# Self-propelled welding carriage

**Who needs it and why**
- Steel fabricators weld metres of fillet seam by hand, and the seam varies with the welder's speed.
- We supply them with welding equipment. They want a small carriage that carries their own MIG/MAG hand torch along the seam at a set speed.

**What it must do**
- Weld fillet seams with the wire at 45°, at any set speed up to 110 cm/min, both ways.
- Climb vertical steel plate while pulling 6 kg of hose, and stay there if the mains fails.
- Follow the upright plate of the joint. Its distance from that plate adjusts over at least 80 mm.
- Adjust the torch by 35 mm in height and 35 mm across during welding, against 50 N.

**What it must fit**
- Torch necks of 16 to 22 mm; torch and its share of hose weigh 1.5 kg.
- A 17 mm torch hose, on a support that bears 80 N on level plate.
- Two separate arc-start circuits.
- Mains of 115 to 230 V, about 20 W in normal running.

**Limits**
- At most 10.5 kg with torch and hose support, carried in one hand.
- At most 270 mm tall without torch and hose support.
- Whatever holds it to the plate is switched by hand with under 40 N, and its control survives 150 N.
- It survives being pulled by its handle while still holding.
- Whatever follows the seam bears 150 N along the travel.

**Safety and surroundings**
- Hot plate, spatter and grinding dust.
- Metal body earthed; no welding current through the earth wire.
- Somewhere to tie a safety line.

**Business**
- 400 a year, as a mid-priced professional tool. Cost matters, but reliability on a wall comes first.

**Design reasoning**

## What the wall asks

The wall sets the drive and the grip. I allow 9.4 kg for the carriage with torch and hose support, which is 92 N. Six kilograms of hose add 59 N, so the wheels must pull 151 N. On a wall none of that weight presses the wheels down, so the carriage needs a holding force of its own, and one that survives a mains failure.

| Choice | Taken | Alternative, and why it loses |
|---|---|---|
| Holding | Permanent magnets, lifted by a lever | Electromagnet: drops the carriage when the mains fails, and shares the 20 W |
| Driven wheels | All four | One axle: climbing with it uphill, it carries less than half of 290 N and needs friction above 1.0 |
| Standing still | Self-locking worm | Spur gears: need a brake as well |
| Steering | Rollers on the upright plate | Rail: must be laid for every seam |
| Fine adjustment | Two crossed screw slides | Clamped rods: must be released to move |
| Hood | Sand casting | Die casting: a costly tool for 400 a year |

## Grip that switches without power

Four neodymium discs, 31 × 7 mm with alternating poles, hang under a 5 mm steel carrier. They run 5.5 mm above the plate, behind a 1 mm non-magnetic sheet. I estimate 290 N of pull, so climbing needs a friction of 151 / 290 = 0.52.

A crank 5.5 mm off its shaft's axis lifts the carrier 6 mm, which leaves about 70 N. The lever starts against 290 × 5.5 = 1.6 N m, or 24 N at the middle of its grip before friction. The crank passes 5° over centre at "off", where a sprung ball holds it.

The ball alone would give way to about 7 N at the grip, and the carriage could snap down on fingers; at "on", a snag could drop it. So a plunger in a block on the chassis drops a 4 mm pin into the shaft at both ends of the swing, and the lever moves only after a hand has pulled the plunger's knob. The pin leaves the lever 2.6° of play, which lifts the magnets by 0.25 mm at most. A push of 150 N on the grip loads it with 150 × 67.5 / 11 = 920 N, so it is a hardened one.

On a wall one hand must hold the carriage while the lever is switched: at a friction of 0.52 the lifted magnets bear only 70 × 0.52 = 36 N of its 92 N. The other hand must then pull the knob and start the lever, whose grip stands 51 mm beside it. Once the lever has started, the knob can be let go, and must be: the lever sweeps past about 4 mm in front of it and can catch fingers there. Whether one hand manages this safely is to be tested. The gap itself must grow to the 25 mm that fingers need, with the lever bent outward or the knob moved.

A push of 150 N on the grip bends the lever's M8 thread root with 150 × 56 = 8.4 N m, about 320 MPa. The lever is therefore quenched and tempered 42CrMo4.

Someone will pull the handle with the magnets on: 290 + 92 = 382 N. The handle stands on one post, which leaves the roof free for the power button. That pull puts about 1.3 kN on the front M6 screw.

## One motor, four wheels

A 24 V, 15 W gearmotor with a 350:1 worm and spur box gives 4 N m. A 20-tooth pinion drives a 28-tooth gear on one axle.

- Speed: 3,000 / 350 × 20 / 28 = 6.1 rpm, or 115 cm/min on 60 mm wheels.
- Pull: 4 × 28 / 20 = 5.6 N m, about 5.4 after losses; 5.4 / 0.03 = 180 N against 151 N.

A chain of 8 mm pitch drives the other axle, 100 mm away. A straight upper run would rub on the deck that carries the magnet guides, so a tension sprocket lifts it over. The lower run clears the bottom sheet by 3.5 mm.

The axles run in 6901 bearings behind lip seals, against grinding dust. The tyres are silicone, for hot plate. Axles, pinion, axle sprockets and chain are stainless, so they hardly disturb the magnets' field.

## Putting the wire in the corner

Two trays face each other across one block, one for height and one for offset. Each has two 8 mm ground rods, 33 mm apart, in dry bushes. An M8 screw moves 1.25 mm a turn. Its lead angle, atan(1.25 / 22.6) = 3.2°, locks it by friction.

Coarse setting is by hand: a 20 mm rod slides 120 mm and turns in a split clamp, and the torch swivels at its end. A vee and a hinged jaw take necks up to 25 mm.

## Following the plate

Two notched 15 mm square bars carry rollers over a 100 mm range in 10 mm steps; the offset slide covers the steps between. Setting the leading bar one notch shorter toes the carriage in by atan(10 / 195) = 2.9°.

With the bar fully out, 150 N acts 175.5 mm from the chassis edge. That is 26 N m on about 280 mm³ at a notch, or 95 MPa. The clamp screw sits 18 mm inside the edge and takes 1.5 kN. Pulled outward, the bar bends at that screw instead: 150 × 193.5 = 29 N m, or 104 MPa.

## Keeping mains and welding current apart

Mains enters through a gland to a terminal block, then the two-pole power button, then a fused 24 V, 25 W supply. The cord's earth has its own screw in the housing; chassis and panel are bonded to a second one. A laminate sleeve insulates the torch, and plastic bushes insulate the rollers. A two-pole relay switches the arc circuits.

The torch hose stays outside, over a 22 mm mast. Inside, the panel's leads lie in loops so that it can come out to be unplugged.

## Pieces and how they are made

At 400 a year I avoid hard tooling, apart from a casting pattern and a tyre mould.

| Pieces | Material | Process and what it asks |
|---|---|---|
| Chassis | 6061-T6 | Milled from billet; bearing bores reamed in line |
| Housing | A356 | Sand cast with 6 mm side walls and draft, then milled |
| Slide frames, block, bracket, latch block, clamps, cheeks, upright | 6061-T6 | Milled; clamps slit last |
| Jaw base | 7075-T6 | Milled |
| Axles, lead screws | 303 | Turned, seats ground |
| Pinion; axle gear | 303; phosphor bronze | Turned and hobbed |
| Wheel hubs and tyres | 6061-T6, silicone | Turned, then overmoulded |
| Bottom sheet; wheel cover | 304; DC01 | Laser-cut and bent |
| Panel | 5052-H32 | Laser-cut flat |
| Drive cover | PC V0 | Laser-cut flat |
| Insulator | Phenolic laminate | Turned |
| Rollers; roller posts | Brass C360; 11SMnPb30 | Turned |

Bought: gearmotor, chain, bearings, seals, magnets, ground rods, slide bushes, clamp levers, latch plunger, supply, switches and connectors.

## Building and opening it

The magnet shaft and magnet unit go in first, then the axles, pushed through gear and sprockets. Tensioner, chain and gearmotor follow from above. The latch is bolted to the chassis's side before the magnet lever is screwed in. The wired housing drops over them and takes four screws. Slides, holder, guide arms and mast bolt on outside. A wheel comes off with one M4 screw: on the torch side after the wheel cover, on the other side with the magnet lever swung away from it.

## Check against the brief

| Target | Verdict |
|---|---|
| 110 cm/min both ways | Met at rated motor speed: 115; 110 needs 2,860 rpm under load, which the motor's order must secure |
| Climb with 6 kg of hose | Drive: 180 N against 151 N; whether the 29 N left covers the drag of seals, tyres and rollers is to be tested. Grip to be tested on clean plate; missed on dusty plate, where I expect only about 150 N: it needs stronger magnets, sized by a grip test on dusty plate, and lever effort and handle load rise with them |
| Stays up without mains | Worm and magnets need no power; grip to be tested on clean plate, missed on dusty plate |
| Wire at 45° | Met, seen along the seam; as drawn the wire also leans 29° along it, and 17° more on the swivel brings that to 12°, within the usual 10 to 15° |
| Plate distance over 80 mm | Missed with the wire at 45°: the rollers shift 100 mm, but the offset slide moves the torch only 35 mm, of which about 14 mm lie within the rollers' reach. The rod must lie across the travel instead of along it, so that its 120 mm slide sets the distance and leaves the offset slide free for the weld; its clamp and the torch's swivel have to be laid out anew for that |
| 150 N on a follower | Met: 104 MPa in the bar, which yields above 240 MPa; an M6 screw bears several times 1.5 kN |
| Slides 35 mm, 50 N | Travel met: 35 mm each; effort to be tested |
| Necks 16 to 22 mm | Met: 16 mm as drawn, up to 25 mm |
| 1.5 kg torch load | Clamp friction to be tested |
| 17 mm hose, 80 N on level plate | Met with magnets on: 80 × 70 = 5.6 N m tips, 382 × 50 = 19 N m holds |
| Two arc circuits | Met: two relay poles, four socket pins |
| 115 to 230 V, 20 W | Supply met: 100 to 240 V, but the button's 230 V ring light is to be tested at 115 V; power to be tested: the motor takes 24 × 0.65 = 16 W before supply losses |
| 10.5 kg | 9.4 kg by estimate without the five changes listed at the end; to be weighed with them in. One hand: the 30 mm under the handle are to be tried with gloves, and its post raised if they jam |
| 270 mm tall | Met: 240 mm at the height knob |
| Lever under 40 N, survives 150 N | Effort to be tested with the stronger magnets in, and on a wall with one hand for knob and lever; before friction it reaches 40 N at 480 N of pull, so the lever's length has to be sized with the magnets; lever met at 320 MPa against a yield above 700 MPa, its crank, stop and latch to be tested |
| Pulled by the handle while holding | To be tested with the stronger magnets in, so above 382 N |
| Earthing, no stray welding current | Insulation and bonds provided; to be tested |
| Safety line | Two M6 eyes; a fall is to be tested |
| Heat, spatter, dust | To be tested |
| 400 a year, mid price | Processes suit the volume; not costed, which has to be done before release |

These weak spots must not stay:

- **Hose drag on the mast.** With the mast fully up, 382 × 50 / 400 = 48 N at its top lifts an axle, or 34 N with 80 N of hose resting on it. On a wall it takes under 20 N, so there the hose must be tied low, at an eye. Forgotten once, its 59 N levers the carriage off, so the hose's clamp must move from the mast top down to eye height, and the top only guide the hose. How the hose bends from one to the other without kinking has to be worked out.
- **Stopping.** There are no end switches and no emergency button; the power button cuts drive and arc. On a wall the carriage can drive off the plate and fall, so a switch at each end must feel for the edge and cut both, leaving only the drive away from it. Their feelers, wiring and place in the controller have to be worked out.

The model below still lacks the stronger magnets, crosswise rod, low hose clamp, edge switches and finger gap at the latch. I won't release it until all five are in.

design.py (build123d, millimetres) builds the pieces and their assembly, and ends with product, the parts list, where each made piece names the folder of its shop programs. Its other words: bodies: what moves as one, the first standing still; joins: how the copies of a body hold; joints: a tree, each at 0 in the pose drawn; stops: copies that meet at the end of a range; loops: pins that close a linkage; couples: gears, screws, belts and cables; followers: pushed along until they touch; rolls: how it runs on the floor; cables: drawn only; order: each copy with the way it comes from, and how far; show: about six seconds of the product at work; along: threaded on before the wire is fixed; prop: only held or worked on; in_place: wound, tied or threaded where it sits; carries: the load of its use; yearly: how many are made in a year; spec: the ratings, loads, sizes and flows of such a product; turn: leaves its place by turning; aside: pushed off its place meanwhile; drives: what moves each axis; tools: tool points with their payload. Part 1 of 4:

FILE: design.py
"""Magnetic four-wheel welding carriage with cross slide, torch holder, guide arms and hose mast."""

from functools import cache
from math import acos, atan2, cos, degrees, pi, radians, sin, sqrt, tan
from typing import NamedTuple

from build123d import *


RIGHT, LEFT, BACK, FRONT, UP, DOWN = (1, 0, 0), (-1, 0, 0), (0, 1, 0), (0, -1, 0), (0, 0, 1), (0, 0, -1)
BOTH = (-1, 1)
CUT = Mode.SUBTRACT
PITCH = {2: 0.4, 3: 0.5, 4: 0.7, 5: 0.8, 6: 1.0, 8: 1.25, 16: 1.5}
CLEAR = {2: 2.4, 3: 3.4, 4: 4.5, 5: 5.5, 6: 6.6}
COUNTERBORE = {4: 8, 5: 9.5, 6: 11}
DRILL_POINT = 140
SLIT = 2
LOCK_T, LUG_T = 0.5, 0.8  # a serrated washer and a ring terminal, as tightened


class Bore(NamedTuple):
    """A hole from its mouth along way. kind: drill, tap, ream, seat (bored, with a flat floor) or lead-in (where another leaves a seat)."""

    at: tuple
    way: tuple
    d: float
    depth: float
    kind: str = "drill"
    through: bool = True
    head: tuple = (0, 0)  # counterbore: diameter, depth
    sink: float = 0  # 90 degree countersink or lead-in: diameter


def tapped(at, way, size, depth, through=False):
    return Bore(at, way, size, depth, "tap", through)


def reamed(at, way, d, depth):
    return Bore(at, way, d, depth, "ream", sink=d + 0.8)


def seat(at, way, d, depth):
    return Bore(at, way, d, depth, "seat", False, sink=d + 1)


def counterbored(at, way, size, depth, sunk):
    return Bore(at, way, CLEAR[size], depth, head=(COUNTERBORE[size], sunk))


def countersunk(at, way, size, depth, sunk=0.1):
    return Bore(at, way, CLEAR[size], depth, sink=2.24 * size + 2 * sunk)  # ISO 10642 head


def facing(point, way, x=None):
    return Plane(origin=point, x_dir=x, z_dir=way).location


def polar(radius, angle):
    return Vector(radius * cos(radians(angle)), radius * sin(radians(angle)))


# Chassis
HALF_L, HALF_W, CHASSIS_BOTTOM, CHASSIS_TOP = 93, 60, 5, 67
BAY_X, BAY_Y, BAY_R = 77, 48, 7  # drive bay
DECK_X, DECK_BOTTOM, DECK_TOP = 24, 37, 45  # cross web that carries the magnet guides
TONGUE_X, TONGUE_Y, TONGUE_TOP = 84.8, 51.5, 81  # upstands that locate the housing
BEVEL = 20
SHEET_T, SHEET_HALF_W, SHEET_LIP, SHEET_SCREW = 1, 58, 15, (9.5, 40)  # bottom sheet
EYE_Y, EYE_Z = -45, 56
COVER_X, COVER_Y, COVER_BOTTOM, COVER_TOP, COVER_T, COVER_DEEP, COVER_NOTCH = 88, 82, 11, 66, 2, 23.5, 5.5
COVER_SCREWS = [(-76, 54), (0, 54), (76, 54)]

# Travel drive: 3000 rpm / 350 x 20 / 28 = 6.1 rpm, which is 115 cm/min on 60 mm wheels; 5.4 N m on the axles pull 180 N
AXLE_X, WHEEL_D, WHEEL_W, WHEEL_Y, HUB_D, HUB_DISH, HUB_BORE = 50, 60, 15, 62.5, 50, 3, 9
AXLE_Z = WHEEL_D / 2
HUB_DISH_RIM = [(HUB_D / 2 - 2.5, WHEEL_W), (HUB_D / 2 - 6, WHEEL_W - HUB_DISH)]
AXLE_D, JOURNAL_D, AXLE_HALF = 15, 12, 71
BEARING_Y, BEARING_D, BEARING_W = 47.5, 24, 6  # bearing 6901: pressed against the axle's shoulder; its outer ring slides in an H7 bore
SNAP_Y, SNAP_GROOVE = BEARING_Y + BEARING_W + 0.1, (24.8, 1.3)  # the axle floats 0.3 between snap rings SB 24: groove diameter, width
SEAL_D, SEAL_W, SLEEVE_D, SLEEVE_Y = 26, 4, 18, BEARING_Y + BEARING_W  # seal 18 x 26 in a step of its own
AXLE_STEPS = [(JOURNAL_D - 0.02, -SLEEVE_Y), (JOURNAL_D + 0.005, -BEARING_Y), (AXLE_D - 0.03, BEARING_Y),
              (JOURNAL_D + 0.005, SLEEVE_Y), (JOURNAL_D - 0.02, AXLE_HALF)]  # bearing seats k5
WHEEL_KEY, WHEEL_KEY_Y, WHEEL_KEY_FLOOR, HUB_KEYWAY = 4, 67, JOURNAL_D / 2 - 2.5, JOURNAL_D / 2 + 1.6  # DIN 6885 key 4 x 4 x 8
AXLE_KEYWAY = (WHEEL_KEY_Y - 2.1, AXLE_HALF + 2)
HUB_PIN_D, HUB_PIN_Y = 4, 32.5  # cross pins drive and locate the gear and the sprockets
MODULE, GEAR_TEETH, PINION_TEETH, BACKLASH = 1.5, 28, 20, 0.1
GEAR_Y, GEAR_W, GEAR_L, GEAR_HUB, PINION_HUB, PINION_SCREW_Z = -45.5, 10, 20, 28, 20, 16
MOTOR_Z = AXLE_Z + MODULE * (GEAR_TEETH + PINION_TEETH) / 2
MOTOR_SHAFT_D, MOTOR_SCREWS = 10, [(x, z) for x in (-30, 10) for z in (-13, 13)]
GEARBOX_HALF, PILOT_D, PILOT_L = 18, 22, 2  # the gearbox's pilot sets the centre distance of the gears
MOTOR_KEY, MOTOR_KEY_FLOOR, PINION_KEYWAY = 3, MOTOR_SHAFT_D / 2 - 1.8, MOTOR_SHAFT_D / 2 + 1.4  # DIN 6885 key 3 x 3 x 16
CHEEK_Y, CHEEK_T, CHEEK_SCREW_Z, CHEEK_TOP = 28, 10, (28, 57), MOTOR_Z + GEARBOX_HALF
CHAIN_Y, CHAIN_PITCH, CHAIN_PLATE, TOOTH_W, TOOTH_H = 40, 8, 7.1, 2.8, 1.6  # ISO 606 05B-1
SPROCKET_TEETH, SPROCKET_HUB, SPROCKET_L = 14, 25, 12
IDLER_TEETH, IDLER_HUB, IDLER_BORE, IDLER_ENDS, IDLER_TAKE_UP = 10, 16, 12, (-6.7, 4.3), (-1.5, 5)
SPROCKET_R, IDLER_R = (CHAIN_PITCH / 2 / sin(pi / teeth) for teeth in (SPROCKET_TEETH, IDLER_TEETH))
SPROCKET_STEP = 360 / SPROCKET_TEETH
STUD_L, STUD_NECK, STUD_FLATS = 20, (9, 5), 6.4  # the flats of the stud's neck lie in the slot, so one spanner sets the chain
STUD_OUT = CHAIN_Y - CHEEK_Y - CHEEK_T / 2
DRIVE_COVER_T, DRIVE_COVER_X = 1.5, (28, 69)  # keeps the leads off gears and chain: thickness, screws

# Magnet unit: two north and two south poles alternate; on steel it pulls 290 N when down and 70 N when lifted
SHAFT_Z, SHAFT_D, SHAFT_HUB_D, SHAFT_NOSE = 22, 20, 22, -91
LEVER_Y, LEVER_SWING, LEVER_LEAN, LEVER_D, LEVER_REACH, GRIP_D, GRIP_L = -81, 50, 10, 8, 80, 13, 25
LEVER_ENDS = (-1, LEVER_REACH - GRIP_L + 16)
CRANK_R, CRANK_D, CRANK_ON, CRANK_SPAN = 5.5, 8, 95, (-34.5, 47)  # off lies 5 degrees past top centre
BUSH_D, BUSH_FLANGE, STOP_PIN_Y, LEVER_THREADS = 24, (26, 1.5), -45.2, (14, 18)
SHAFT_R, STOP_SWING = SHAFT_D / 2 - 0.06, 51.9  # the stop pin ends the swing at off; at on it stands 3.8 degrees behind the buffers
STOP_PIN_D, STOP_PIN_BORE = 5, 4.98  # an undersize dowel reamer: the m6 pin is always a press fit
DETENT_Y, DETENT_BALL, DETENT_L, DETENT_GAP, DIMPLE_D = -39, 4.5, 16, 0.4, 4  # holds off against 7 N at the grip, and brakes the swing
DETENT_Z, DETENT_DROP = SHAFT_Z + SHAFT_R + DETENT_BALL / 2, (DIMPLE_D + DETENT_BALL * (1 - sqrt(2))) / 2
LATCH_Y, LATCH_FRONT, LATCH_HALF, LATCH_SPAN, LATCH_SCREW = -71, -77.5, 17, (35, 54), (11, 44)  # block over the shaft's hub
LATCH_L, LATCH_HEX, LATCH_STROKE, LATCH_PIN, LATCH_HOLE, LATCH_KNOB_D, LATCH_KNOB_L = 20, 5, 5, 4, 5, 18, 17  # its pin locks the lever at on and off
MAGNET_D, MAGNET_T, MAGNET_Z, MAGNETS = 31, 7, 5.5, [(17 * i, 16.5 * j) for i in BOTH for j in BOTH]
CARRIER_Z, CARRIER_T, GUIDE_PIN_X = MAGNET_Z + MAGNET_T, 5, 31
GUIDE_D, GUIDE_BORE, GUIDE_L = 9, 6.2, 17  # bushes three times as long as the crank stands off centre
GUIDE_PIN_L, GUIDE_WASHER_T, BUFFER_T = 25, 1, 1.5  # the carrier lands on buffers, with the magnets clear of the bottom sheet
FORK_H, FORK_W, FORK_SCREWS = 12.8, 24, [(-12, -6), (-12, 6)]

# Housing and handle
CREASE_Z, ROOF_Z, SLOPE, WALL, END_WALL, DRAFT, EDGE_R, SHOULDER_R = 80, 150, 20, 6, 9.5, 1.2, 4, 15
RIDGE_Z, RIDGE_HALF, BUTTON_X, BUTTON_D = 157, 17, 65, 19
SWELL_X, SWELL = (-60, -47, 30, 52), 4  # the ridge's flanks swell between post and button
POST_X, POST_L, POST_W, POST_Z = -73.5, 27, 18, 192
HANDLE_D, HANDLE_Z, HANDLE_X, HANDLE_L, HANDLE_KNURL, HANDLE_SCREW_X = 20, 197, -88, 117, (29, 107), (-80.5, -66.5)
HANDLE_CENTRE = 3.5  # depth of the 60 degree centre hole in the handle's end
HOUSING_SCREW_Y, HOUSING_SCREW_Z = 46.5, 75
PLATE_W, PLATE_H, PLATE_T, PLATE_Z = 50, 32, 0.8, 114.5
PLATE_SCREWS = [(21.5 * i, 12.5 * j) for i in BOTH for j in BOTH]
BUTTON_SEAT_D, BUTTON_SEAT_Z = 29, RIDGE_Z - 9  # spot face for the nut of the power button
BUTTON_TABS, BUTTON_PLUG_END = [(5 * i, 3.5 * j) for i in BOTH for j in BOTH], -41
EARTH_X, BOND_X, CHASSIS_BOND, PANEL_BOND = 30, 8, (-12, -36), (27.5, 40.5)  # earth screws: cord, housing, chassis, panel
TERMINAL_AT, TERMINAL_SIZE, TERMINAL_EAR, TERMINAL_SCREW = (36, 38), (18, 20, 15), 3, 13.5  # mains terminals on the rear wall
CLIP_POST_AT, CLIP_POST, ROOF_CLIPS = (11, 26), 30, (-45, -30)  # one clip for the mains leads, two under the roof for the others
CLIP_BORE, CLIP_T, CLIP_REACH = 6.5, 1, 8

# Control panel: x, and the distance up the slope from the crease
PANEL_AT, PANEL_L, PANEL_H, PANEL_R, PANEL_T, PANEL_SUNK, OVERLAY_T = (-16, 34), 136, 63, 6, 1.5, 1.6, 0.5
PANEL_FACE = PANEL_T - PANEL_SUNK
PANEL_SCREWS = [(PANEL_AT[0] + 62 * i, PANEL_AT[1] + 25.5 * j) for i in BOTH for j in BOTH]
DISPLAY_AT, DIAL_AT, SWITCHES_AT = (-25, 50), (-25, 20), [(32, 49.5), (32, 18.5)]
BOOT_R = 7
DIAL_BUSH = 9  # thread M9 x 0.75 of the potentiometer
TOGGLE_PIVOT, TOGGLE_THROW, BUTTON_STROKE = 3, 12, 2
GLAND_AT, SOCKET_AT, SOCKET_FLANGE = (70, 55), (70, 19), 2.5
SOCKET_SCREWS = [(11.5 * i, 11.5 * j) for i in BOTH for j in BOTH]
CHAIN_TOP = (0, -6.5, 2.1)  # first bead of the dust cap's chain, from its eyelet
GUARD_START, GUARD_R, GUARD_SAG, CORD_D = 24, 140, 25, 8
WINDOW_L, WINDOW_H = 114, 53
BOARD_AT, BOARD_L, BOARD_H, BOARD_R, BOARD_T, STANDOFF = (-24, 34), 94, 49, 4, 1.6, 8
BOARD_SCREWS = [(42.5 * i, 20 * j) for i in BOTH for j in BOTH]
DIAL_ON_BOARD, DIAL_LUG = (DIAL_AT[0] - BOARD_AT[0], BOARD_AT[1] - DIAL_AT[1]), 4.75
PLUGS = {"supply": (-31, -19.5, 2), "direction": (30, -19.5, 3), "arc switch": (38, -10, 3),
         "arc socket": (28, 19.5, 5), "motor": (-27, 19.5, 6)}  # x, y and poles on the controller
PLUG_H = 10
SUPPLY_AT, SUPPLY_POST = (-39, 37), 10
SUPPLY_SCREWS = [(69.85 / 2 * i, 44.45 / 2 * j) for i in BOTH for j in BOTH]  # holes of a 3 x 2 inch open frame

# Cross slide: a frame has x across, y from its far end to the knob, z from its back
FRAME_W, FRAME_L, FRAME_T, FRAME_R, FRAME_FLOOR, FRAME_GAP = 60, 84, 22, 20, 6.5, 1.5
TRAY_WALL, TRAY_START, SLIDE_TRAVEL, BLOCK_L, BLOCK_W = 5, 8, 35, 30, 47
TRAY_END = FRAME_L - TRAY_WALL
BLOCK_NOSE = TRAY_END - TRAY_START - BLOCK_L - SLIDE_TRAVEL  # stops the block before the tray's rounded corners
SCREW_H, SCREW_D, SCREW_JOURNAL, RAIL_X, RAIL_D, RAIL_L = 14, 8, 7.95, 16.5, 8, 80
RAIL_PLAY, SLIDE_BUSH_D, SLIDE_BUSH_L = 0.01, 10, 12  # g6 rods in ISO 3547 bushes, burnished to 8.00 in line after pressing
HEAD_FLANGE = 1.4
SEAT_X, HEIGHT_FRAME_Z, OFFSET_FRAME_Y, SLIDE_Z = -90.5, 102, 37, 134
BLOCK_X = SEAT_X - FRAME_T - FRAME_GAP / 2
BLOCK_HALF, BLOCK_AXIS = 16, FRAME_T + FRAME_GAP / 2 - SCREW_H
NUT_D, NUT_L, TAIL_BORE, SCREW_BUSH_D = 11, 18, 6.5, 10  # the screw's tail just passes through the nut
KNOB_D, KNOB_L, KNOB_NECK_D, KNOB_NECK_L, KNOB_CUP, KNOB_CUP_D, KNOB_Y, KNOB_SCREW = 25, 30, 17, 22, 12, 20, 86, 10
KNOB_FLOOR = KNOB_Y + KNOB_NECK_L + KNOB_L - KNOB_CUP
SCREW_FLAT, CLIP_GROOVE = 3.2, (5, -2.3, -1.55)  # groove for a DIN 6799 clip: diameter, from, to
FRAME_SCREWS = [(RAIL_X * i, y) for i in BOTH for y in (16, 35)]

# Bracket, rod and torch holder
BRACKET_X, BRACKET_T = SEAT_X - 2 * FRAME_T - FRAME_GAP, 10
BRACKET_SCREWS = [(y, SLIDE_Z + 20 * j) for y in (0, 22) for j in BOTH]
ROD_Y, ROD_Z, ROD_D, ROD_L, ROD_SPIGOT = 115, 101, 20, 150, (14, 13)
CLAMP_SIZE, CLAMP_FROM, CLAMP_STEP, CLAMP_TO, CLAMP_SCREW = 30, -45, -13, 26, 18.5
CLAMP_SCREWS = [(-20, 8), (-20, -8), (-37, 0)]
HOLDER_X, WORK_ANGLE, LEAD_ANGLE = -206, 35, 10
SWIVEL_HALF, SWIVEL_SCREW, SWIVEL_CROSS_PIN, INSULATOR_D, SWIVEL_D, SWIVEL_SPIGOT = 26, -19, 20.5, 20, 14, (12, 7.5)
INSULATOR_PLAY = 0.12  # as turned; the sleeve swells by half of this when it is pressed onto its pin
KEEPER_D, KEEPER_GROOVE, KEEPER_R = 6, (17, 6.4), 8.8  # the rod's nose lies in a groove of the insulator and keeps the swivel in
JAW_W, JAW_BASE_Y, JAW_T, JAW_HINGE, BOLT_HINGE, JAW_CROSS_PIN = 22, 17, 8, (20, 32), (-22, 27), 21
EYE_D, EYE_W, EYE_BORE = 14, 7, 6  # DIN 444 M6; its grooved pin is fast in the eye and turns in the jaw base
JAW_FORKS, JAW_TONGUE, JAW_FORK = [(12, 10), (-12, EYE_W + 0.5)], 9.6, (BOLT_HINGE[0] + 1.5, 7)  # forks: x of the floor, width
NECK_Y, NECK_D = 35, 16  # the 120 degree vee and the swing bolt take necks up to 25
JAW_Y = NECK_Y + NECK_D / 2
JAW_KNOB_D, JAW_KNOB_NECK, JAW_KNOB_L = 36, 14, 24
BALL_R, BALL_L, JAW_SEAT_D = 9, 8, 15  # the knob's ball nose bears in a cone of the jaw at any opening
JAW_KNOB_Y = JAW_Y + JAW_T - JAW_SEAT_D / 2 + BALL_R * sqrt(2) - BALL_L

# Guide arms
BAR, BAR_L, BAR_Y, BAR_Z, GROOVE, GROOVE_W = 15, 230, 3, 22.5, 3, 15.2
BAR_X = HALF_L - GROOVE + BAR / 2
ARM_SCREW_Y, NOTCH_D, NOTCH_DEPTH, NOTCH_PITCH, NOTCH_FIRST, NOTCHES = 42, 11, 1, 10, 29, 11
ARM_TRAVEL = NOTCH_PITCH * (NOTCHES - 1)
WASHER_D, WASHER_T, WASHER_BORE, WASHER_SPIGOT = 22, 5, 6.4, 0.45  # half a turn of the screw lifts the spigot out of its notch
ROLLER_Y, ROLLER_D, ROLLER_W, ROLLER_BORE, POST_H, POST_TOP = BAR_Y + BAR_L - BAR / 2, 30, 8, 12, 12, 22.3
POST_D, ROLLER_BUSH_L, ROLLER_FLANGE = 10, 10, 1  # a plastic bush keeps welding current out of the earth wire
GUARD_L, GUARD_W, GUARD_H, GUARD_T = 37, 20, 12, 1.5

# Hose mast
MAST_X, MAST_D, MAST_L, MAST_TURN = 120, 22, 260, -30
UPRIGHT_T, UPRIGHT_W, UPRIGHT_Z, UPRIGHT_STEP, FOOT_Z, FOOT_X, FOOT_SCREW_Y = 15, 56, 32, 66.5, 122, (95, 136), -18
UPRIGHT_SCREWS = [(20 * i, z) for i in BOTH for z in (39, 61)]
FOOT_SCREWS = [(101.5, -6), (101.5, 19)]
REST_Z, REST_T, REST_L, REST_W, REST_SEAT, STUD_Y, HOSE_D = 355, 12, 76, 28, 3, 30, 17
MAST_Z, HOSE_Z = REST_Z + REST_SEAT - MAST_L, REST_Z + REST_T + HOSE_D / 2
SADDLE_T, SADDLE_W, SADDLE_EAR, SADDLE_SLOPE, SADDLE_SPAN, SADDLE_TAPER, SADDLE_R, SADDLE_HOLE = 2, 44, 24, 35, 17, 26, 3, 7
SADDLE_RISE, SADDLE_LIFT = SADDLE_SPAN * tan(radians(SADDLE_SLOPE)), 25
SADDLE_Z = HOSE_Z + HOSE_D / 2 / cos(radians(SADDLE_SLOPE)) - SADDLE_RISE - 0.3

# Torch, which the carriage only holds
NECK_HELD = (38, 20)  # straight below and above the jaw's middle; as clamped, the wire meets the plate at 45 degrees
NECK_R, NECK_BENDS, NECK_ROLL, NECK_UP, TORCH_NUT, TORCH_L = 48, (40, 11), 13.5, 26, 24, 176
NOZZLE_END, STICK_OUT = 86, 18

# Frames of reference
SIDE = Plane(origin=(0, 0, 0), x_dir=RIGHT, z_dir=FRONT)
PANEL = Plane(origin=(0, -HALF_W, CREASE_Z), x_dir=RIGHT, z_dir=(0, -cos(radians(SLOPE)), sin(radians(SLOPE))))
REAR = Plane(origin=(0, HALF_W, CREASE_Z), x_dir=RIGHT, z_dir=(0, -cos(radians(SLOPE)), -sin(radians(SLOPE))))
END = Plane(origin=(HALF_L - (PLATE_Z - CHASSIS_TOP) * tan(radians(DRAFT)), 0, PLATE_Z), x_dir=BACK,
            z_dir=(cos(radians(DRAFT)), 0, sin(radians(DRAFT))))
BEVELS = [Plane(origin=(BAY_X * i, 0, CHASSIS_BOTTOM), x_dir=(i * cos(radians(BEVEL)), 0, sin(radians(BEVEL))),
                z_dir=(i * sin(radians(BEVEL)), 0, -cos(radians(BEVEL)))) for i in BOTH]
LEVER_WAY = polar(cos(radians(LEVER_LEAN)), LEVER_SWING - CRANK_ON) - Vector(0, 0, sin(radians(LEVER_LEAN)))
STOP_WAY, DIMPLE_WAY = polar(1, 2 * LEVER_SWING - STOP_SWING - CRANK_ON + 90), polar(1, 2 * LEVER_SWING - CRANK_ON)
LATCH_WAYS = [polar(1, -CRANK_ON), DIMPLE_WAY]  # on top of the shaft at on and at off
PINION_TURN = 90 + 180 / PINION_TEETH


def on(plane, x, y, z=0):
    return tuple(plane.from_local_coords((x, y, z)))


def into(plane):
    return tuple(-plane.z_dir)


def chain_path():
    """The 40 pins of the chain as (x, z); the centre of the sprocket that lifts its upper run, and a pin that lies on it."""
    lead = [Vector(AXLE_X, AXLE_Z) + polar(SPROCKET_R, k * SPROCKET_STEP - 90) for k in range(7)]
    trail = [Vector(-AXLE_X, AXLE_Z) + polar(SPROCKET_R, (k + 5) * SPROCKET_STEP) for k in range(6)]
    span, rising, falling = trail[0] - lead[-1], 7, 8
    a, b, c = rising * CHAIN_PITCH, falling * CHAIN_PITCH, span.length - CHAIN_PITCH
    heading = degrees(atan2(span.Y, span.X))
    first = lead[-1] + polar(a, heading - degrees(acos((a * a + c * c - b * b) / (2 * a * c))))
    second = first + polar(CHAIN_PITCH, heading)

    def run(start, end, links):
        return [start + (end - start) * (k / links) for k in range(1, links)]

    pins = [*lead, *run(lead[-1], first, rising), first, second, *run(second, trail[0], falling), *trail, *run(trail[-1], lead[0], 13)]
    return pins, first + polar(IDLER_R, heading + 90 - 180 / IDLER_TEETH), first


CHAIN_PINS, IDLER_AT, IDLER_PIN = chain_path()
IDLER_X, IDLER_Z = round(IDLER_AT.X, 1), round(IDLER_AT.Y)

# Hole tables, in each piece's own coordinates
CHEEK_SCREW_HOLES = [counterbored((HALF_L, CHEEK_Y * j, z), LEFT, 5, HALF_L - BAY_X, 8.5) for j in BOTH for z in CHEEK_SCREW_Z]
SHEET_SCREW_HOLES = [tapped(on(b, SHEET_SCREW[0], SHEET_SCREW[1] * j), into(b), 3, 6) for b in BEVELS for j in BOTH]
GREASE_HOLE = Bore((65, -HALF_W, 57), BACK, 3, HALF_W - BAY_Y, "tap", sink=6.9)
LINE_BORES = [  # x, z, diameter, and the step at each end for a flange or a seal
    (0, SHAFT_Z, BUSH_D, BUSH_FLANGE), *[(AXLE_X * i, AXLE_Z, BEARING_D, (SEAL_D, SEAL_W)) for i in BOTH]]
CHASSIS_BOND_HOLE = tapped((*CHASSIS_BOND, DECK_TOP), DOWN, 4, DECK_TOP - DECK_BOTTOM, True)
CHASSIS_HOLES = [
    *CHEEK_SCREW_HOLES, *SHEET_SCREW_HOLES, GREASE_HOLE, CHASSIS_BOND_HOLE,
    *[reamed((x, -HALF_W, z), BACK, d, 2 * HALF_W) for x, z, d, _ in LINE_BORES],
    *[seat((x, HALF_W * j, z), (0, -j, 0), *step) for x, z, _, step in LINE_BORES for j in BOTH],
    *[Bore((x, (HALF_W - step[1]) * j, z), (0, -j, 0), d, 1, "lead-in", sink=d + 0.6) for x, z, d, step in LINE_BORES for j in BOTH],
    tapped((0, DETENT_Y, DECK_TOP), DOWN, 8, DECK_TOP - DECK_BOTTOM, True),
    *[tapped((HALF_L * i, EYE_Y, EYE_Z), (-i, 0, 0), 6, 12) for i in BOTH],
    *[tapped(((HALF_L - GROOVE) * i, ARM_SCREW_Y, BAR_Z), (-i, 0, 0), 6, 14.5, True) for i in BOTH],
    *[tapped((TONGUE_X * i, HOUSING_SCREW_Y * j, HOUSING_SCREW_Z), (-i, 0, 0), 5, TONGUE_X - BAY_X, True) for i in BOTH for j in BOTH],
    *[tapped((HALF_L, y, z), LEFT, 5, HALF_L - BAY_X, True) for y, z in UPRIGHT_SCREWS],
    *[tapped((x, HALF_W, z), FRONT, 4, 8) for x, z in COVER_SCREWS],
    *[tapped((LATCH_SCREW[0] * i, -HALF_W, LATCH_SCREW[1]), BACK, 4, 8) for i in BOTH],
    *[tapped((GUIDE_PIN_X * i, 0, DECK_TOP), DOWN, 5, DECK_TOP - DECK_BOTTOM, True) for i in BOTH],
]
HOUSING_SCREW_HOLES = [countersunk((HALF_L * i, HOUSING_SCREW_Y * j, HOUSING_SCREW_Z), (-i, 0, 0), 5, HALF_L - TONGUE_X, 0.9) for i in BOTH for j in BOTH]
TERMINAL_SCREWS = [(TERMINAL_AT[0] + TERMINAL_SCREW * i, TERMINAL_AT[1]) for i in BOTH]
REAR_HOLES = [countersunk(on(REAR, x, y), tuple(REAR.z_dir), 3, WALL)
              for x, y in [*[(SUPPLY_AT[0] + x, SUPPLY_AT[1] + y) for x, y in SUPPLY_SCREWS], CLIP_POST_AT, *TERMINAL_SCREWS]]
CLIP_HOLES = [tapped((x, 0, ROOF_Z - WALL), UP, 3, 6) for x in ROOF_CLIPS]
EARTH_HOLES = [tapped((x, 0, ROOF_Z - WALL), UP, 4, 8) for x in (EARTH_X, BOND_X)]
PLATE_HOLES = [tapped(on(END, x, y), into(END), 2, 5) for x, y in PLATE_SCREWS]
HOUSING_HOLES = [
    *HOUSING_SCREW_HOLES, *REAR_HOLES, *PLATE_HOLES, *EARTH_HOLES, *CLIP_HOLES,
    *[tapped(on(PANEL, x, y, -PANEL_SUNK), into(PANEL), 3, WALL, True) for x, y in PANEL_SCREWS],
    *[tapped(on(PANEL, SOCKET_AT[0] + x, SOCKET_AT[1] + y), into(PANEL), 3, WALL + 3) for x, y in SOCKET_SCREWS],
    Bore(on(PANEL, *SOCKET_AT), into(PANEL), 19, WALL + 1),
    tapped(on(PANEL, *GLAND_AT), into(PANEL), 16, WALL + 1, True),  # M16 x 1.5 gland thread
    Bore((BUTTON_X, 0, RIDGE_Z), DOWN, BUTTON_D + 0.5, RIDGE_Z - ROOF_Z + WALL),
    *[tapped((x, 0, POST_Z), DOWN, 6, 15) for x in HANDLE_SCREW_X],
    *[tapped((SEAT_X, x, HEIGHT_FRAME_Z + y), RIGHT, 5, END_WALL, True) for x, y in FRAME_SCREWS],
]
HANDLE_HOLES = [counterbored((HANDLE_D / 2, 0, x - HANDLE_X), LEFT, 6, 15, 7.5) for x in HANDLE_SCREW_X]
MOTOR_HOLES = [counterbored((AXLE_X + x, -CHEEK_T / 2, MOTOR_Z + z), BACK, 4, CHEEK_T, 4.5) for x, z in MOTOR_SCREWS]
CHEEK_HOLES = [
    *MOTOR_HOLES,
    reamed((AXLE_X, CHEEK_T / 2, MOTOR_Z), FRONT, PILOT_D, CHEEK_T),
    Bore((AXLE_X, CHEEK_Y + GEAR_Y + PINION_SCREW_Z, CHEEK_TOP), DOWN, 4.5, 9),  # for the pinion's set screw
    *[tapped((x, 0, CHEEK_TOP), DOWN, 3, 6) for x in DRIVE_COVER_X],
    tapped((BAY_X, 0, CHEEK_SCREW_Z[0]), LEFT, 5, 12, True),
    tapped((BAY_X, 0, CHEEK_SCREW_Z[1]), LEFT, 5, 10),
]
AXLE_HOLES = [tapped((0, 0, AXLE_HALF * j), (0, 0, -j), 4, 10) for j in BOTH]
AXLE_PIN_HOLES, GEAR_HOLES, SPROCKET_HOLES = ([Bore((d / 2, 0, z), LEFT, HUB_PIN_D, d, "ream") for z in places] for d, places in (
    (AXLE_D, (-HUB_PIN_Y, HUB_PIN_Y)), (GEAR_HUB, (-HUB_PIN_Y - GEAR_Y,)), (SPROCKET_HUB, (CHAIN_Y - HUB_PIN_Y,))))
PINION_HOLES = [tapped(tuple(polar(PINION_HUB / 2, PINION_TURN) + (0, 0, PINION_SCREW_Z)), tuple(polar(-1, PINION_TURN)), 4, 6, True)]
SHAFT_HOLES = [
    tapped(tuple(LEVER_WAY * 12 + (0, 0, LEVER_Y)), tuple(-LEVER_WAY), LEVER_D, 15),
    Bore(tuple(STOP_WAY * (SHAFT_D / 2) + (0, 0, STOP_PIN_Y)), tuple(-STOP_WAY), STOP_PIN_BORE, SHAFT_D, "ream"),
    Bore(tuple(DIMPLE_WAY * SHAFT_R + (0, 0, DETENT_Y)), tuple(-DIMPLE_WAY), 2, 2, through=False, sink=DIMPLE_D),
    *[Bore(tuple(w * (SHAFT_HUB_D / 2 + 1) + (0, 0, LATCH_Y)), tuple(-w), LATCH_HOLE, 5.5, through=False) for w in LATCH_WAYS],
]
GRIP_HOLES = [tapped((0, 0, 0), UP, LEVER_D, 18)]
LATCH_SCREW_HOLES = [counterbored((LATCH_SCREW[0] * i, LATCH_FRONT, LATCH_SCREW[1]), BACK, 4, -HALF_W - LATCH_FRONT, 5) for i in BOTH]
LATCH_BLOCK_HOLES = [
    *LATCH_SCREW_HOLES,
    tapped((0, LATCH_Y, LATCH_SPAN[1]), DOWN, 8, LATCH_SPAN[1] - LATCH_SPAN[0], True),  # M8 x 1 plunger thread
]
CARRIER_HOLES = [
    *[tapped((x, y, CARRIER_T), DOWN, 5, CARRIER_T, True) for x, y in MAGNETS],
    *[tapped((x, y, CARRIER_T), DOWN, 4, CARRIER_T, True) for x, y in FORK_SCREWS],
    *[reamed((GUIDE_PIN_X * i, 0, CARRIER_T), DOWN, GUIDE_D, CARRIER_T) for i in BOTH],
]
FORK_HOLES = [counterbored((x, y, FORK_H), DOWN, 4, FORK_H, 5.3) for x, y in FORK_SCREWS]
RAIL_SCREW_HOLES = [tapped((FRAME_W / 2 * i, TRAY_START / 2, SCREW_H), (-i, 0, 0), 4, 10.5, True) for i in BOTH]
FRAME_HOLES = [
    *RAIL_SCREW_HOLES,
    *[reamed((RAIL_X * i, 0, SCREW_H), BACK, RAIL_D, FRAME_L) for i in BOTH],
    reamed((0, 0, SCREW_H), BACK, SCREW_BUSH_D, FRAME_L),
]
HEIGHT_FRAME_HOLES = [countersunk((x, y, FRAME_FLOOR), DOWN, 5, FRAME_FLOOR) for x, y in FRAME_SCREWS]
OFFSET_FRAME_HOLES = [tapped((z - SLIDE_Z, OFFSET_FRAME_Y - y, 0), UP, 5, FRAME_FLOOR, True) for y, z in BRACKET_SCREWS]
BUSH_BORES = [*[reamed((RAIL_X * i, -BLOCK_L / 2, -BLOCK_AXIS), BACK, SLIDE_BUSH_D, BLOCK_L) for i in BOTH],
              *[reamed((-BLOCK_L / 2, RAIL_X * i, BLOCK_AXIS), RIGHT, SLIDE_BUSH_D, BLOCK_L) for i in BOTH]]
BLOCK_HOLES = [
    *BUSH_BORES,
    Bore((0, -BLOCK_L / 2, -BLOCK_AXIS), BACK, 8.5, BLOCK_L + BLOCK_NOSE), seat((0, -BLOCK_L / 2, -BLOCK_AXIS), BACK, NUT_D, NUT_L),
    Bore((-BLOCK_L / 2, 0, BLOCK_AXIS), RIGHT, 8.5, BLOCK_L + BLOCK_NOSE), seat((-BLOCK_L / 2, 0, BLOCK_AXIS), RIGHT, NUT_D, NUT_L),
]
NUT_HOLES = [tapped((0, 0, NUT_L), DOWN, SCREW_D, NUT_L, True)]
KNOB_HOLES = [tapped((KNOB_NECK_D / 2, 0, KNOB_SCREW), LEFT, 4, 5.5, True)]
BRACKET_HOLES = [counterbored((-BRACKET_T, y, z), RIGHT, 5, BRACKET_T, 6)
                 for y, z in [*BRACKET_SCREWS, *[(ROD_Y + y, ROD_Z + z) for y, z in CLAMP_SCREWS]]]


def pinch_holes(at, way, near, far):
    """Across a slit: clear in the ear under the lever, tapped in the other."""
    return [Bore(at, way, CLEAR[6], near - SLIT / 2), tapped(at, way, 6, near + far, True)]


ROD_CLAMP_HOLES = [
    reamed((CLAMP_SIZE / 2, 0, 0), LEFT, ROD_D, CLAMP_SIZE),
    *[tapped((BRACKET_T - CLAMP_SIZE / 2, y, z), RIGHT, 5, 14) for y, z in CLAMP_SCREWS],
    *pinch_holes((0, CLAMP_SCREW, -CLAMP_SIZE / 2), UP, CLAMP_SIZE / 2, CLAMP_SIZE / 2),
]
SWIVEL_BLOCK_HOLES = [
    reamed((0, CLAMP_SIZE / 2, 0), FRONT, INSULATOR_D, CLAMP_SIZE),
    seat((SWIVEL_HALF, 0, 0), LEFT, ROD_SPIGOT[0], ROD_SPIGOT[1] + 0.5),
    Bore((SWIVEL_HALF, 0, 0), LEFT, KEEPER_GROOVE[1], SWIVEL_HALF - KEEPER_R),
    reamed((SWIVEL_CROSS_PIN, 0, -CLAMP_SIZE / 2), UP, 4, CLAMP_SIZE),
    *pinch_holes((SWIVEL_SCREW, 0, -CLAMP_SIZE / 2), UP, CLAMP_SIZE / 2, CLAMP_SIZE / 2),
]
ROD_HOLES = [Bore((ROD_SPIGOT[0] / 2, 0, SWIVEL_CROSS_PIN - SWIVEL_HALF), LEFT, 4, ROD_SPIGOT[0], "ream")]
SWIVEL_PIN_HOLES = [Bore((SWIVEL_SPIGOT[0] / 2, 0, JAW_CROSS_PIN), LEFT, 3, SWIVEL_SPIGOT[0], "ream")]
JAW_BASE_HOLES = [
    seat((0, JAW_BASE_Y, 0), BACK, SWIVEL_SPIGOT[0], SWIVEL_SPIGOT[1] + 0.3),
    reamed((0, JAW_CROSS_PIN, JAW_W / 2), DOWN, 3, JAW_W),
    reamed((*JAW_HINGE, JAW_W / 2), DOWN, 4, JAW_W),
    Bore((*BOLT_HINGE, JAW_W / 2), DOWN, EYE_BORE + 0.3, JAW_W),
]
JAW_HOLES = [Bore((*JAW_HINGE, JAW_TONGUE / 2), DOWN, 4.2, JAW_TONGUE), Bore((BOLT_HINGE[0], JAW_Y + JAW_T, 0), FRONT, JAW_FORK[1], JAW_T, sink=JAW_SEAT_D)]
JAW_KNOB_HOLES = [tapped((0, 0, 0), UP, 6, JAW_KNOB_L, True)]
BAR_HOLES = [
    *[tapped((0, y, BAR / 2), DOWN, 5, BAR, True) for y in (BAR / 2, BAR_L - BAR / 2 - 25, BAR_L - BAR / 2)],
    *[Bore((BAR / 2, NOTCH_FIRST + k * NOTCH_PITCH, 0), LEFT, 6, BAR, head=(NOTCH_D, NOTCH_DEPTH)) for k in range(NOTCHES)],
]
UPRIGHT_SCREW_HOLES = [counterbored((UPRIGHT_T, y, z), LEFT, 5, UPRIGHT_T, 6) for y, z in UPRIGHT_SCREWS]
MAST_STOP_HOLE = tapped((UPRIGHT_T, 0, UPRIGHT_SCREWS[0][1]), LEFT, 6, UPRIGHT_T, True)  # keeps a loosened mast off the work
UPRIGHT_HOLES = [*UPRIGHT_SCREW_HOLES, MAST_STOP_HOLE, *[tapped((x - HALF_L, y, FOOT_Z), DOWN, 5, 13) for x, y in FOOT_SCREWS]]
FOOT_SCREW_HOLES = [counterbored((x - MAST_X, y, CLAMP_SIZE), DOWN, 5, CLAMP_SIZE, 6) for x, y in FOOT_SCREWS]
MAST_CLAMP_HOLES = [
    *FOOT_SCREW_HOLES,
    reamed((0, 0, CLAMP_SIZE), DOWN, MAST_D, CLAMP_SIZE),
    *pinch_holes((FOOT_X[1] - MAST_X, FOOT_SCREW_Y, CLAMP_SIZE / 2), LEFT, FOOT_X[1] - MAST_X, MAST_X - FOOT_X[0]),
]
MAST_HOLES = [tapped((0, 0, MAST_L), DOWN, 6, 14)]
REST_SCREW_HOLE = countersunk((0, 0, REST_T), DOWN, 6, REST_T)
REST_HOLES = [REST_SCREW_HOLE, seat((0, 0, 0), UP, MAST_D, REST_SEAT), *[tapped((0, STUD_Y * j, REST_T), DOWN, 6, REST_T, True) for j in BOTH]]


# Features that the pieces share; each acts on the part being built


def outline(corners):
    """A sketch through (x, y) or (x, y, corner radius)."""
    with BuildSketch(mode=Mode.PRIVATE) as sketch:
        with BuildLine():
            Polyline([c[:2] for c in corners], close=True)
        make_face()
        for x, y, radius in (c for c in corners if len(c) == 3):
            fillet(sketch.vertices().sort_by_distance((x, y, 0))[0], radius)
    return sketch.sketch


def oblong(x0, x1, y0, y1, radius=0):
    return [(x, y, radius)[:3 if radius else 2] for x, y in ((x0, y0), (x1, y0), (x1, y1), (x0, y1))]


def about(centre, length, height, radius=0):
    return oblong(centre[0] - length / 2, centre[0] + length / 2, centre[1] - height / 2, centre[1] + height / 2, radius)


def hexagon(across_flats, turn=0):
    return [tuple(polar(across_flats / 2 / cos(pi / 6), turn + 60 * k))[:2] for k in range(6)]


def slot(start, end, width):
    start, end = Vector(start), Vector(end)
    with BuildSketch(mode=Mode.PRIVATE) as sketch:
        SlotCenterPoint((start + end) / 2, end, width)
    return sketch.sketch


def discs(centres, d):
    with BuildSketch(mode=Mode.PRIVATE) as sketch:
        with Locations(*centres):
            Circle(d / 2)
    return sketch.sketch


def pad(shape, start, end, plane=Plane.XY, mode=Mode.ADD):
    """Extrudes a sketch, or a list of corners, between two heights over a plane."""
    sketch = outline(shape) if isinstance(shape, list) else shape
    extrude(plane.offset(start) * sketch, amount=end - start, dir=plane.z_dir, mode=mode)


def spin(corners, place=Location(), mode=Mode.ADD):
    """Revolves corners (radius, z) about the z axis of a place."""
    revolve(place * (SIDE * outline(corners)), place.z_axis, mode=mode)


def stepped(start, steps, edge, inward=1):
    """One side of a turned section: steps of (diameter, end), each outside corner chamfered."""
    corners, z = [], start
    for k, (d, end) in enumerate(steps):
        r = d / 2
        for at, other, way in ((z, k - 1, 1), (end, k + 1, -1)):
            drop = inward * (r - steps[other][0] / 2) if 0 <= other < len(steps) else r
            c = edge if r and drop > edge + 0.15 else 0
            corners += [(r - inward * c, at), (r, at + way * c)][::way] if c else [(r, at)]
        z = end
    return corners


def turned(start, steps, bore=0, edge=0.4, place=Location()):
    """A turned body: outside steps, and a plain bore or steps of the bore."""
    inside = bore if isinstance(bore, list) else [(bore, steps[-1][1])]
    corners = stepped(start, steps, edge) + stepped(start, inside, min(edge, 0.3), -1)[::-1]
    spin(corners, place)


def drill(holes):
    for h in holes:
        r, mouth = h.d / 2, max(h.d, h.head[0], h.sink) / 2
        corners = [(0, 0), (mouth, 0)]
        if h.head[0]:
            corners += [(mouth, h.head[1]), (r, h.head[1])]
        elif h.sink:
            corners += [(r, mouth - r)]
        corners += [(r, h.depth)]
        if h.kind == "tap" and not h.through:
            core, deep = r - PITCH[h.d] / 2, h.depth + 2 * PITCH[h.d]
            corners += [(core, h.depth), (core, deep), (0, deep + core / tan(radians(DRILL_POINT / 2)))]
        else:
            corners += [(0, h.depth)]
        spin(corners, facing(h.at, h.way), CUT)


def folded(line, t, radius):
    """The section of a bent sheet: one face runs along line, the metal lies to its left."""
    points = [Vector(p) for p in line]
    ways = [(b - a).normalized() for a, b in zip(points, points[1:])]
    near, far = [], []
    for p, a, b in zip(points, ways[:1] + ways, ways + ways[-1:]):
        q = p + Vector(-a.Y - b.Y, a.X + b.X) * (t / (1 + a.dot(b)))
        turn = a.cross(b).Z
        radii = [(), ()] if abs(turn) < 1e-6 else [(radius + t,), (radius,)][::1 if turn > 0 else -1]
        near.append((p.X, p.Y, *radii[0]))
        far.append((q.X, q.Y, *radii[1]))
    return near + far[::-1]


def involute_teeth(teeth):
    pitch = MODULE * teeth / 2
    base, tip, root = pitch * cos(radians(20)), pitch + MODULE, pitch - 1.25 * MODULE

    def half(r):
        roll = acos(min(base / r, 1))
        return degrees((pi * MODULE / 2 - BACKLASH) / (2 * pitch) + tan(radians(20)) - radians(20) - tan(roll) + roll)

    radii = [base + (tip - base) * k / 4 for k in range(5)]
    with BuildSketch(mode=Mode.PRIVATE) as sketch:
        with BuildLine():
            for k in range(teeth):
                middle = 360 * k / teeth
                for side in BOTH:
                    Line(polar(root, middle + side * half(base)), polar(base, middle + side * half(base)))
                    Spline([polar(r, middle + side * half(r)) for r in radii])
                ThreePointArc([polar(tip, middle + side * half(tip)) for side in (-1, 0, 1)])
                ThreePointArc([polar(root, middle + a) for a in (half(base), 180 / teeth, 360 / teeth - half(base))])
        make_face()
    return sketch.sketch


# Chassis and covers


def make_chassis():
    rise = (HALF_L - BAY_X) * tan(radians(BEVEL))
    with BuildPart() as part:
        pad(oblong(-HALF_L, HALF_L, -HALF_W, HALF_W, 2), CHASSIS_BOTTOM, CHASSIS_TOP)
        bay = oblong(-BAY_X, BAY_X, -BAY_Y, BAY_Y, BAY_R)
        pad(bay, CHASSIS_BOTTOM, DECK_BOTTOM, mode=CUT)
        pad(bay, DECK_TOP, CHASSIS_TOP, mode=CUT)
        lobe = GUIDE_PIN_X + 7
        well = [(lobe, 6), (DECK_X, 20), (DECK_X, BAY_Y), (BAY_X, BAY_Y)]  # room for axle, gear and sprocket
        for i in BOTH:
            pad([(x * i, y * j, BAY_R) for j in BOTH for x, y in well[::j]], DECK_BOTTOM, DECK_TOP, mode=CUT)
            pad(oblong(BAY_X * i, TONGUE_X * i, -TONGUE_Y, TONGUE_Y, 2.5), CHASSIS_TOP, TONGUE_TOP)
            groove = oblong((HALF_L - GROOVE) * i, HALF_L * i, BAR_Z - GROOVE_W / 2, BAR_Z + GROOVE_W / 2)
            pad(groove, -HALF_W, HALF_W, SIDE, CUT)
            pad([(BAY_X * i, CHASSIS_BOTTOM), (HALF_L * i, CHASSIS_BOTTOM), (HALF_L * i, CHASSIS_BOTTOM + rise)], -HALF_W, HALF_W, SIDE, CUT)
        pad(about((IDLER_X, CHAIN_Y), 28, 13, 6.4), DECK_BOTTOM, DECK_TOP, mode=CUT)  # room for the tension sprocket
        drill(CHASSIS_HOLES)
        for j in BOTH:
            pad(discs([(AXLE_X * i, AXLE_Z) for i in BOTH], SNAP_GROOVE[0]), SNAP_Y * j, (SNAP_Y + SNAP_GROOVE[1]) * j, SIDE, CUT)
    return part.part


def make_bottom_sheet():
    lip = polar(SHEET_LIP, BEVEL) + (BAY_X, CHASSIS_BOTTOM)
    with BuildPart() as part:
        line = [(lip.X, lip.Y), (BAY_X, CHASSIS_BOTTOM), (-BAY_X, CHASSIS_BOTTOM), (-lip.X, lip.Y)]
        pad(folded(line, SHEET_T, SHEET_T), -SHEET_HALF_W, SHEET_HALF_W, SIDE)
        for bevel in BEVELS:
            pad(discs([(SHEET_SCREW[0], SHEET_SCREW[1] * j) for j in BOTH], CLEAR[3]), -1, 2, bevel, CUT)
    return part.part


def make_wheel_cover():
    """Lies on its outer face, with the top flange toward -y."""
    t, deep = COVER_T, COVER_DEEP
    with BuildPart() as part:
        pad(folded([(-COVER_X, deep), (-COVER_X, 0), (COVER_X, 0), (COVER_X, deep)], t, t), COVER_BOTTOM, COVER_TOP - COVER_NOTCH, SIDE)
        pad(folded([(-COVER_TOP, deep), (-COVER_TOP, 0), (-COVER_BOTTOM, 0)], t, t), COVER_NOTCH - COVER_X, COVER_X - COVER_NOTCH, Plane.YZ)
        pad(discs([(x, -z) for x, z in COVER_SCREWS], CLEAR[4]), 0, t, mode=CUT)
    return part.part


def hood(wall, end_wall, shoulder, bottom):
    """The housing's outer body, or with walls the room in it; it runs down to bottom."""
    lean, slope, low = tan(radians(1.5 if wall else DRAFT)), tan(radians(SLOPE)), CHASSIS_TOP - 15
    crease, roof = CREASE_Z - wall * tan(radians(SLOPE / 2)), ROOF_Z - wall
    side = [(HALF_W - wall + (crease - low) * lean, low), (HALF_W - wall, crease, 6), (HALF_W - wall - (roof - crease) * slope, roof)]
    foot, top = (HALF_L - end_wall - (z - CHASSIS_TOP) * lean for z in (low, roof))
    with BuildPart(mode=Mode.PRIVATE) as part:
        pad([(c[0] * j, *c[1:]) for j in BOTH for c in side[::j]], -foot - 1, foot + 1, Plane.YZ)
        corner = (top, roof, shoulder) if shoulder else (top, roof)
        pad([(-foot, low), (foot, low), corner, (-top, roof)], -HALF_W - 5, HALF_W + 5, SIDE, Mode.INTERSECT)
        sharp = [e for e in part.edges() if e.center().Z > low + 1 and not (abs(e.center().X) < 1 and e.center().Z < roof - 1)
                 and not (shoulder and abs(e.center().Y) < 1 and e.center().X > 0)]
        fillet(sharp, EDGE_R)
        split(bisect_by=Plane.XY.offset(bottom))
    return part.part


@cache
def housing_casting(stock=0):
    """The housing before it is machined; stock stands on the rim and on the handle post."""
    with BuildPart() as ridge:
        sections = []
        for z, half, swell in ((ROOF_Z - 4, RIDGE_HALF + 1, SWELL + 1.5), (RIDGE_Z, RIDGE_HALF - 2.5, 1.5)):
            tail = (z - CHASSIS_TOP) * tan(radians(DRAFT)) - HALF_L + 0.2
            flank = [(tail, half), *zip(SWELL_X, (half, half + swell, half + swell, half)), (BUTTON_X, half)]
            with BuildSketch(Plane.XY.offset(z), mode=Mode.PRIVATE) as section:
                with BuildLine():
                    Line((tail, half), (tail, -half))
                    for j in BOTH:
                        for (x0, y0), (x1, y1) in zip(flank, flank[1:]):
                            middle = (x0 + x1) / 2
                            Line((x0, y0 * j), (x1, y1 * j)) if y0 == y1 else Bezier((x0, y0 * j), (middle, y0 * j), (middle, y1 * j), (x1, y1 * j))
                    ThreePointArc((BUTTON_X, -half), (BUTTON_X + half, 0), (BUTTON_X, half))
                make_face()
            sections.append(section.sketch)
        loft(sections, ruled=True)
        fillet(ridge.edges().group_by(Axis.Z)[-1].sort_by(Axis.X)[1:], 2.5)
    with BuildPart() as part:
        add(hood(0, 0, SHOULDER_R, CHASSIS_TOP - stock))
        add(ridge.part)
        fillet([e for e in part.edges(Select.NEW) if e.center().X > POST_X], 2)
        grow = (POST_Z - ROOF_Z) * tan(radians(1.5))
        post = outline(about((POST_X, 0), POST_L + 2 * grow, POST_W + 2 * grow, 3.5))
        extrude(Plane.XY.offset(ROOF_Z) * post, amount=POST_Z + stock - ROOF_Z, dir=UP, taper=1.5)
        deck = part.faces().filter_by(Plane.XY).sort_by_distance((0, 0, RIDGE_Z))[0]
        fillet(deck.inner_wires()[0].edges(), 2)
        add(hood(WALL, END_WALL, 0, CHASSIS_TOP - stock - 1), mode=CUT)
    return part.part


RECESS, RECESS_TOP = oblong(-TONGUE_X - 0.1, TONGUE_X + 0.1, -TONGUE_Y - 1, TONGUE_Y + 1, 3.5), TONGUE_TOP + 0.5
SLIDE_SEAT = oblong(-FRAME_W / 2 - 0.2, FRAME_W / 2 + 0.2, HEIGHT_FRAME_Z - 5, RIDGE_Z + 8, 5.5)
PANEL_RECESS, WINDOW = about(PANEL_AT, PANEL_L + 0.8, PANEL_H + 0.8, PANEL_R + 0.4), about(PANEL_AT, WINDOW_L, WINDOW_H, 5.5)


def make_housing():
    with BuildPart() as part:
        add(housing_casting())
        pad(RECESS, CHASSIS_TOP, RECESS_TOP, mode=CUT)
        pad(SLIDE_SEAT, -HALF_L, SEAT_X, Plane.YZ, CUT)
        pad(PANEL_RECESS, -PANEL_SUNK, 1, PANEL, CUT)
        pad(WINDOW, -WALL - 1, 0, PANEL, CUT)
        pad(discs([(BUTTON_X, 0)], BUTTON_SEAT_D), CHASSIS_TOP, BUTTON_SEAT_Z, mode=CUT)
        drill(HOUSING_HOLES)
    return part.part


def make_handle():
    with BuildPart() as part:
        turned(0, [(HANDLE_D, HANDLE_KNURL[1]), (HANDLE_D - 1, HANDLE_KNURL[1] + 1.5), (HANDLE_D, HANDLE_L)], edge=1)
        pad(oblong(-HANDLE_D, POST_Z - HANDLE_Z, -HANDLE_D, HANDLE_D), 0, HANDLE_KNURL[0], mode=CUT)
        spin([(0, HANDLE_L - HANDLE_CENTRE), (HANDLE_CENTRE * tan(radians(30)), HANDLE_L), (0, HANDLE_L)], mode=CUT)
        drill(HANDLE_HOLES)
    return part.part


def panel_blank(t, window):
    pad(about(PANEL_AT, PANEL_L, PANEL_H, PANEL_R), 0, t)
    pad(about(DISPLAY_AT, *window, 0.5), 0, t, mode=CUT)
    for centres, d in ((PANEL_SCREWS, CLEAR[3]), (SWITCHES_AT, 6.3), ([DIAL_AT], DIAL_BUSH + 0.5)):
        pad(discs(centres, d), 0, t, mode=CUT)


def make_panel():
    with BuildPart() as part:
        panel_blank(PANEL_T, (33, 15))
        standoffs = [PANEL_BOND, *[(BOARD_AT[0] + x, BOARD_AT[1] + y) for x, y in BOARD_SCREWS]]
        pad(discs(standoffs, 4.2), 0, PANEL_T, mode=CUT)  # for M3 clinch standoffs
    return part.part


def make_overlay():
    with BuildPart() as part:
        panel_blank(OVERLAY_T, (31, 12.5))
    return part.part


def make_rating_plate():
    with BuildPart() as part:
        pad(about((0, 0), PLATE_W, PLATE_H, 2), 0, PLATE_T)
        pad(discs(PLATE_SCREWS, CLEAR[2]), 0, PLATE_T, mode=CUT)
    return part.part


# Travel drive


def make_axle():
    with BuildPart() as part:
        turned(-AXLE_HALF, AXLE_STEPS)
        for j in BOTH:
            pad(slot(*[(0, end * j) for end in AXLE_KEYWAY], WHEEL_KEY), WHEEL_KEY_FLOOR, AXLE_D, Plane.YZ, CUT)
        drill(AXLE_HOLES + AXLE_PIN_HOLES)
    return part.part


def make_wheel_hub():
    r, floor = HUB_D / 2, WHEEL_W - HUB_DISH
    with BuildPart() as part:
        spin([(JOURNAL_D / 2 + 0.4, 0), (r, 0), (r, WHEEL_W), *HUB_DISH_RIM, (CLEAR[4] / 2, floor),
              (CLEAR[4] / 2, HUB_BORE), (JOURNAL_D / 2, HUB_BORE), (JOURNAL_D / 2, 0.4)])
        pad(slot((0, 0), (HUB_KEYWAY, 0), WHEEL_KEY), 0, HUB_BORE, mode=CUT)
    return part.part


def make_tyre():
    with BuildPart() as part:
        spin([(HUB_D / 2, 0), (WHEEL_D / 2, 0, 1), (WHEEL_D / 2, WHEEL_W, 1), (HUB_D / 2, WHEEL_W)])
    return part.part

def make_seal_sleeve():
    with BuildPart() as part:
        turned(0, [(AXLE_D + 0.5, 1), (SLEEVE_D, WHEEL_Y - SLEEVE_Y)], JOURNAL_D, 0.3)
    return part.part


def gear_blank(teeth, hub, bore):
    with BuildPart(mode=Mode.PRIVATE) as part:
        turned(0, [(MODULE * (teeth + 2), GEAR_W), (hub, GEAR_L)], bore, 0.3)
    return part.part


def make_axle_gear():
    with BuildPart() as part:
        pad(involute_teeth(GEAR_TEETH), 0, GEAR_W)
        pad(discs([(0, 0)], GEAR_HUB - 2), 0, GEAR_W, mode=CUT)
        turned(0, [(GEAR_HUB, GEAR_L)], AXLE_D, 0.3)
        drill(GEAR_HOLES)
    return part.part


def make_pinion():
    with BuildPart() as part:
        pad(involute_teeth(PINION_TEETH), 0, GEAR_W)
        pad(discs([(0, 0)], PINION_HUB - 2), 0, GEAR_W, mode=CUT)
        turned(0, [(PINION_HUB, GEAR_L)], MOTOR_SHAFT_D, 0.3)
        pad(oblong(0, PINION_KEYWAY, -MOTOR_KEY / 2, MOTOR_KEY / 2), 0, GEAR_L, mode=CUT)  # DIN 6885 keyway
        drill(PINION_HOLES)
    return part.part


def make_drive_cheek():
    """Stands on the deck, against the bay's wall. One carries the gearmotor, the other the chain tensioner in its slot."""
    x, leg, (low, high) = IDLER_X, BAY_X - 12, IDLER_TAKE_UP
    with BuildPart() as part:
        pad([(BAY_X, 22), (BAY_X, CHEEK_TOP, 2), (x + 8, CHEEK_TOP, 5), (x - 9, MOTOR_Z + 3, 5), (x - 9, DECK_TOP, 2),
             (leg, DECK_TOP, 5.5), (leg, 22, 2)], -CHEEK_T / 2, CHEEK_T / 2, SIDE)
        pad(slot((x, IDLER_Z + low - STUD_FLATS / 2), (x, IDLER_Z + high + STUD_FLATS / 2), CLEAR[6]), -CHEEK_T, CHEEK_T, SIDE, CUT)
        drill(CHEEK_HOLES)
    return part.part


def tooth_gaps(teeth, r):
    """ISO 606 gaps for 5 mm rollers, the first on +x."""
    gap = [(r + 3, -4.6), (r - 2.55, -1.5, 2.45), (r - 2.55, 1.5, 2.45), (r + 3, 4.6)]
    for k in range(teeth):
        pad(gap, -TOOTH_W / 2, TOOTH_W / 2, Plane.XY.rotated((0, 0, 360 * k / teeth)), CUT)


def sprocket_blank():
    with BuildPart(mode=Mode.PRIVATE) as part:
        turned(-TOOTH_W / 2, [(round(2 * (SPROCKET_R + TOOTH_H)), TOOTH_W / 2), (SPROCKET_HUB, SPROCKET_L)], AXLE_D)
    return part.part


def make_sprocket():
    with BuildPart() as part:
        add(sprocket_blank())
        tooth_gaps(SPROCKET_TEETH, SPROCKET_R)
        drill(SPROCKET_HOLES)
    return part.part


def idler_blank():
    with BuildPart(mode=Mode.PRIVATE) as part:
        turned(IDLER_ENDS[0], [(IDLER_HUB, -TOOTH_W / 2), (round(2 * (IDLER_R + TOOTH_H)), TOOTH_W / 2), (IDLER_HUB, IDLER_ENDS[1])], IDLER_BORE)
    return part.part


def make_tension_sprocket():
    with BuildPart() as part:
        add(idler_blank())
        tooth_gaps(IDLER_TEETH, IDLER_R)
    return part.part


def make_tension_stud():
    head = STUD_OUT + IDLER_ENDS[1] + 0.3
    with BuildPart() as part:
        turned(-STUD_L, [(6, -STUD_NECK[1]), (STUD_NECK[0], 0), (IDLER_BORE - 0.08, head), (15, head + 2)], edge=0.3)
        for i in BOTH:
            pad(oblong(STUD_FLATS / 2 * i, 9 * i, -9, 9), -STUD_NECK[1], 0, mode=CUT)
    return part.part


def make_drive_cover():
    front, notch = GEAR_Y - 1, (20, -14)  # the notch passes the lead of the arc socket
    with BuildPart() as part:
        pad([(1, BAY_Y, 3), (BAY_X + 2, BAY_Y, 3), (BAY_X + 2, front, 3), (notch[0], front, 3), (*notch, 3), (1, notch[1], 3)], 0, DRIVE_COVER_T)
        pad(discs([(x, CHEEK_Y * j) for x in DRIVE_COVER_X for j in BOTH], CLEAR[3]), 0, DRIVE_COVER_T, mode=CUT)
    return part.part


# Magnet unit


def shaft_blank():
    r, hub, shoulder = SHAFT_R, SHAFT_HUB_D / 2, -HALF_W - 0.2
    with BuildPart(mode=Mode.PRIVATE) as part:
        spin([(0, SHAFT_NOSE), (hub, SHAFT_NOSE, 3), (hub, shoulder), (r, shoulder), (r, HALF_W - 0.8), (r - 0.8, HALF_W), (0, HALF_W)])
    return part.part
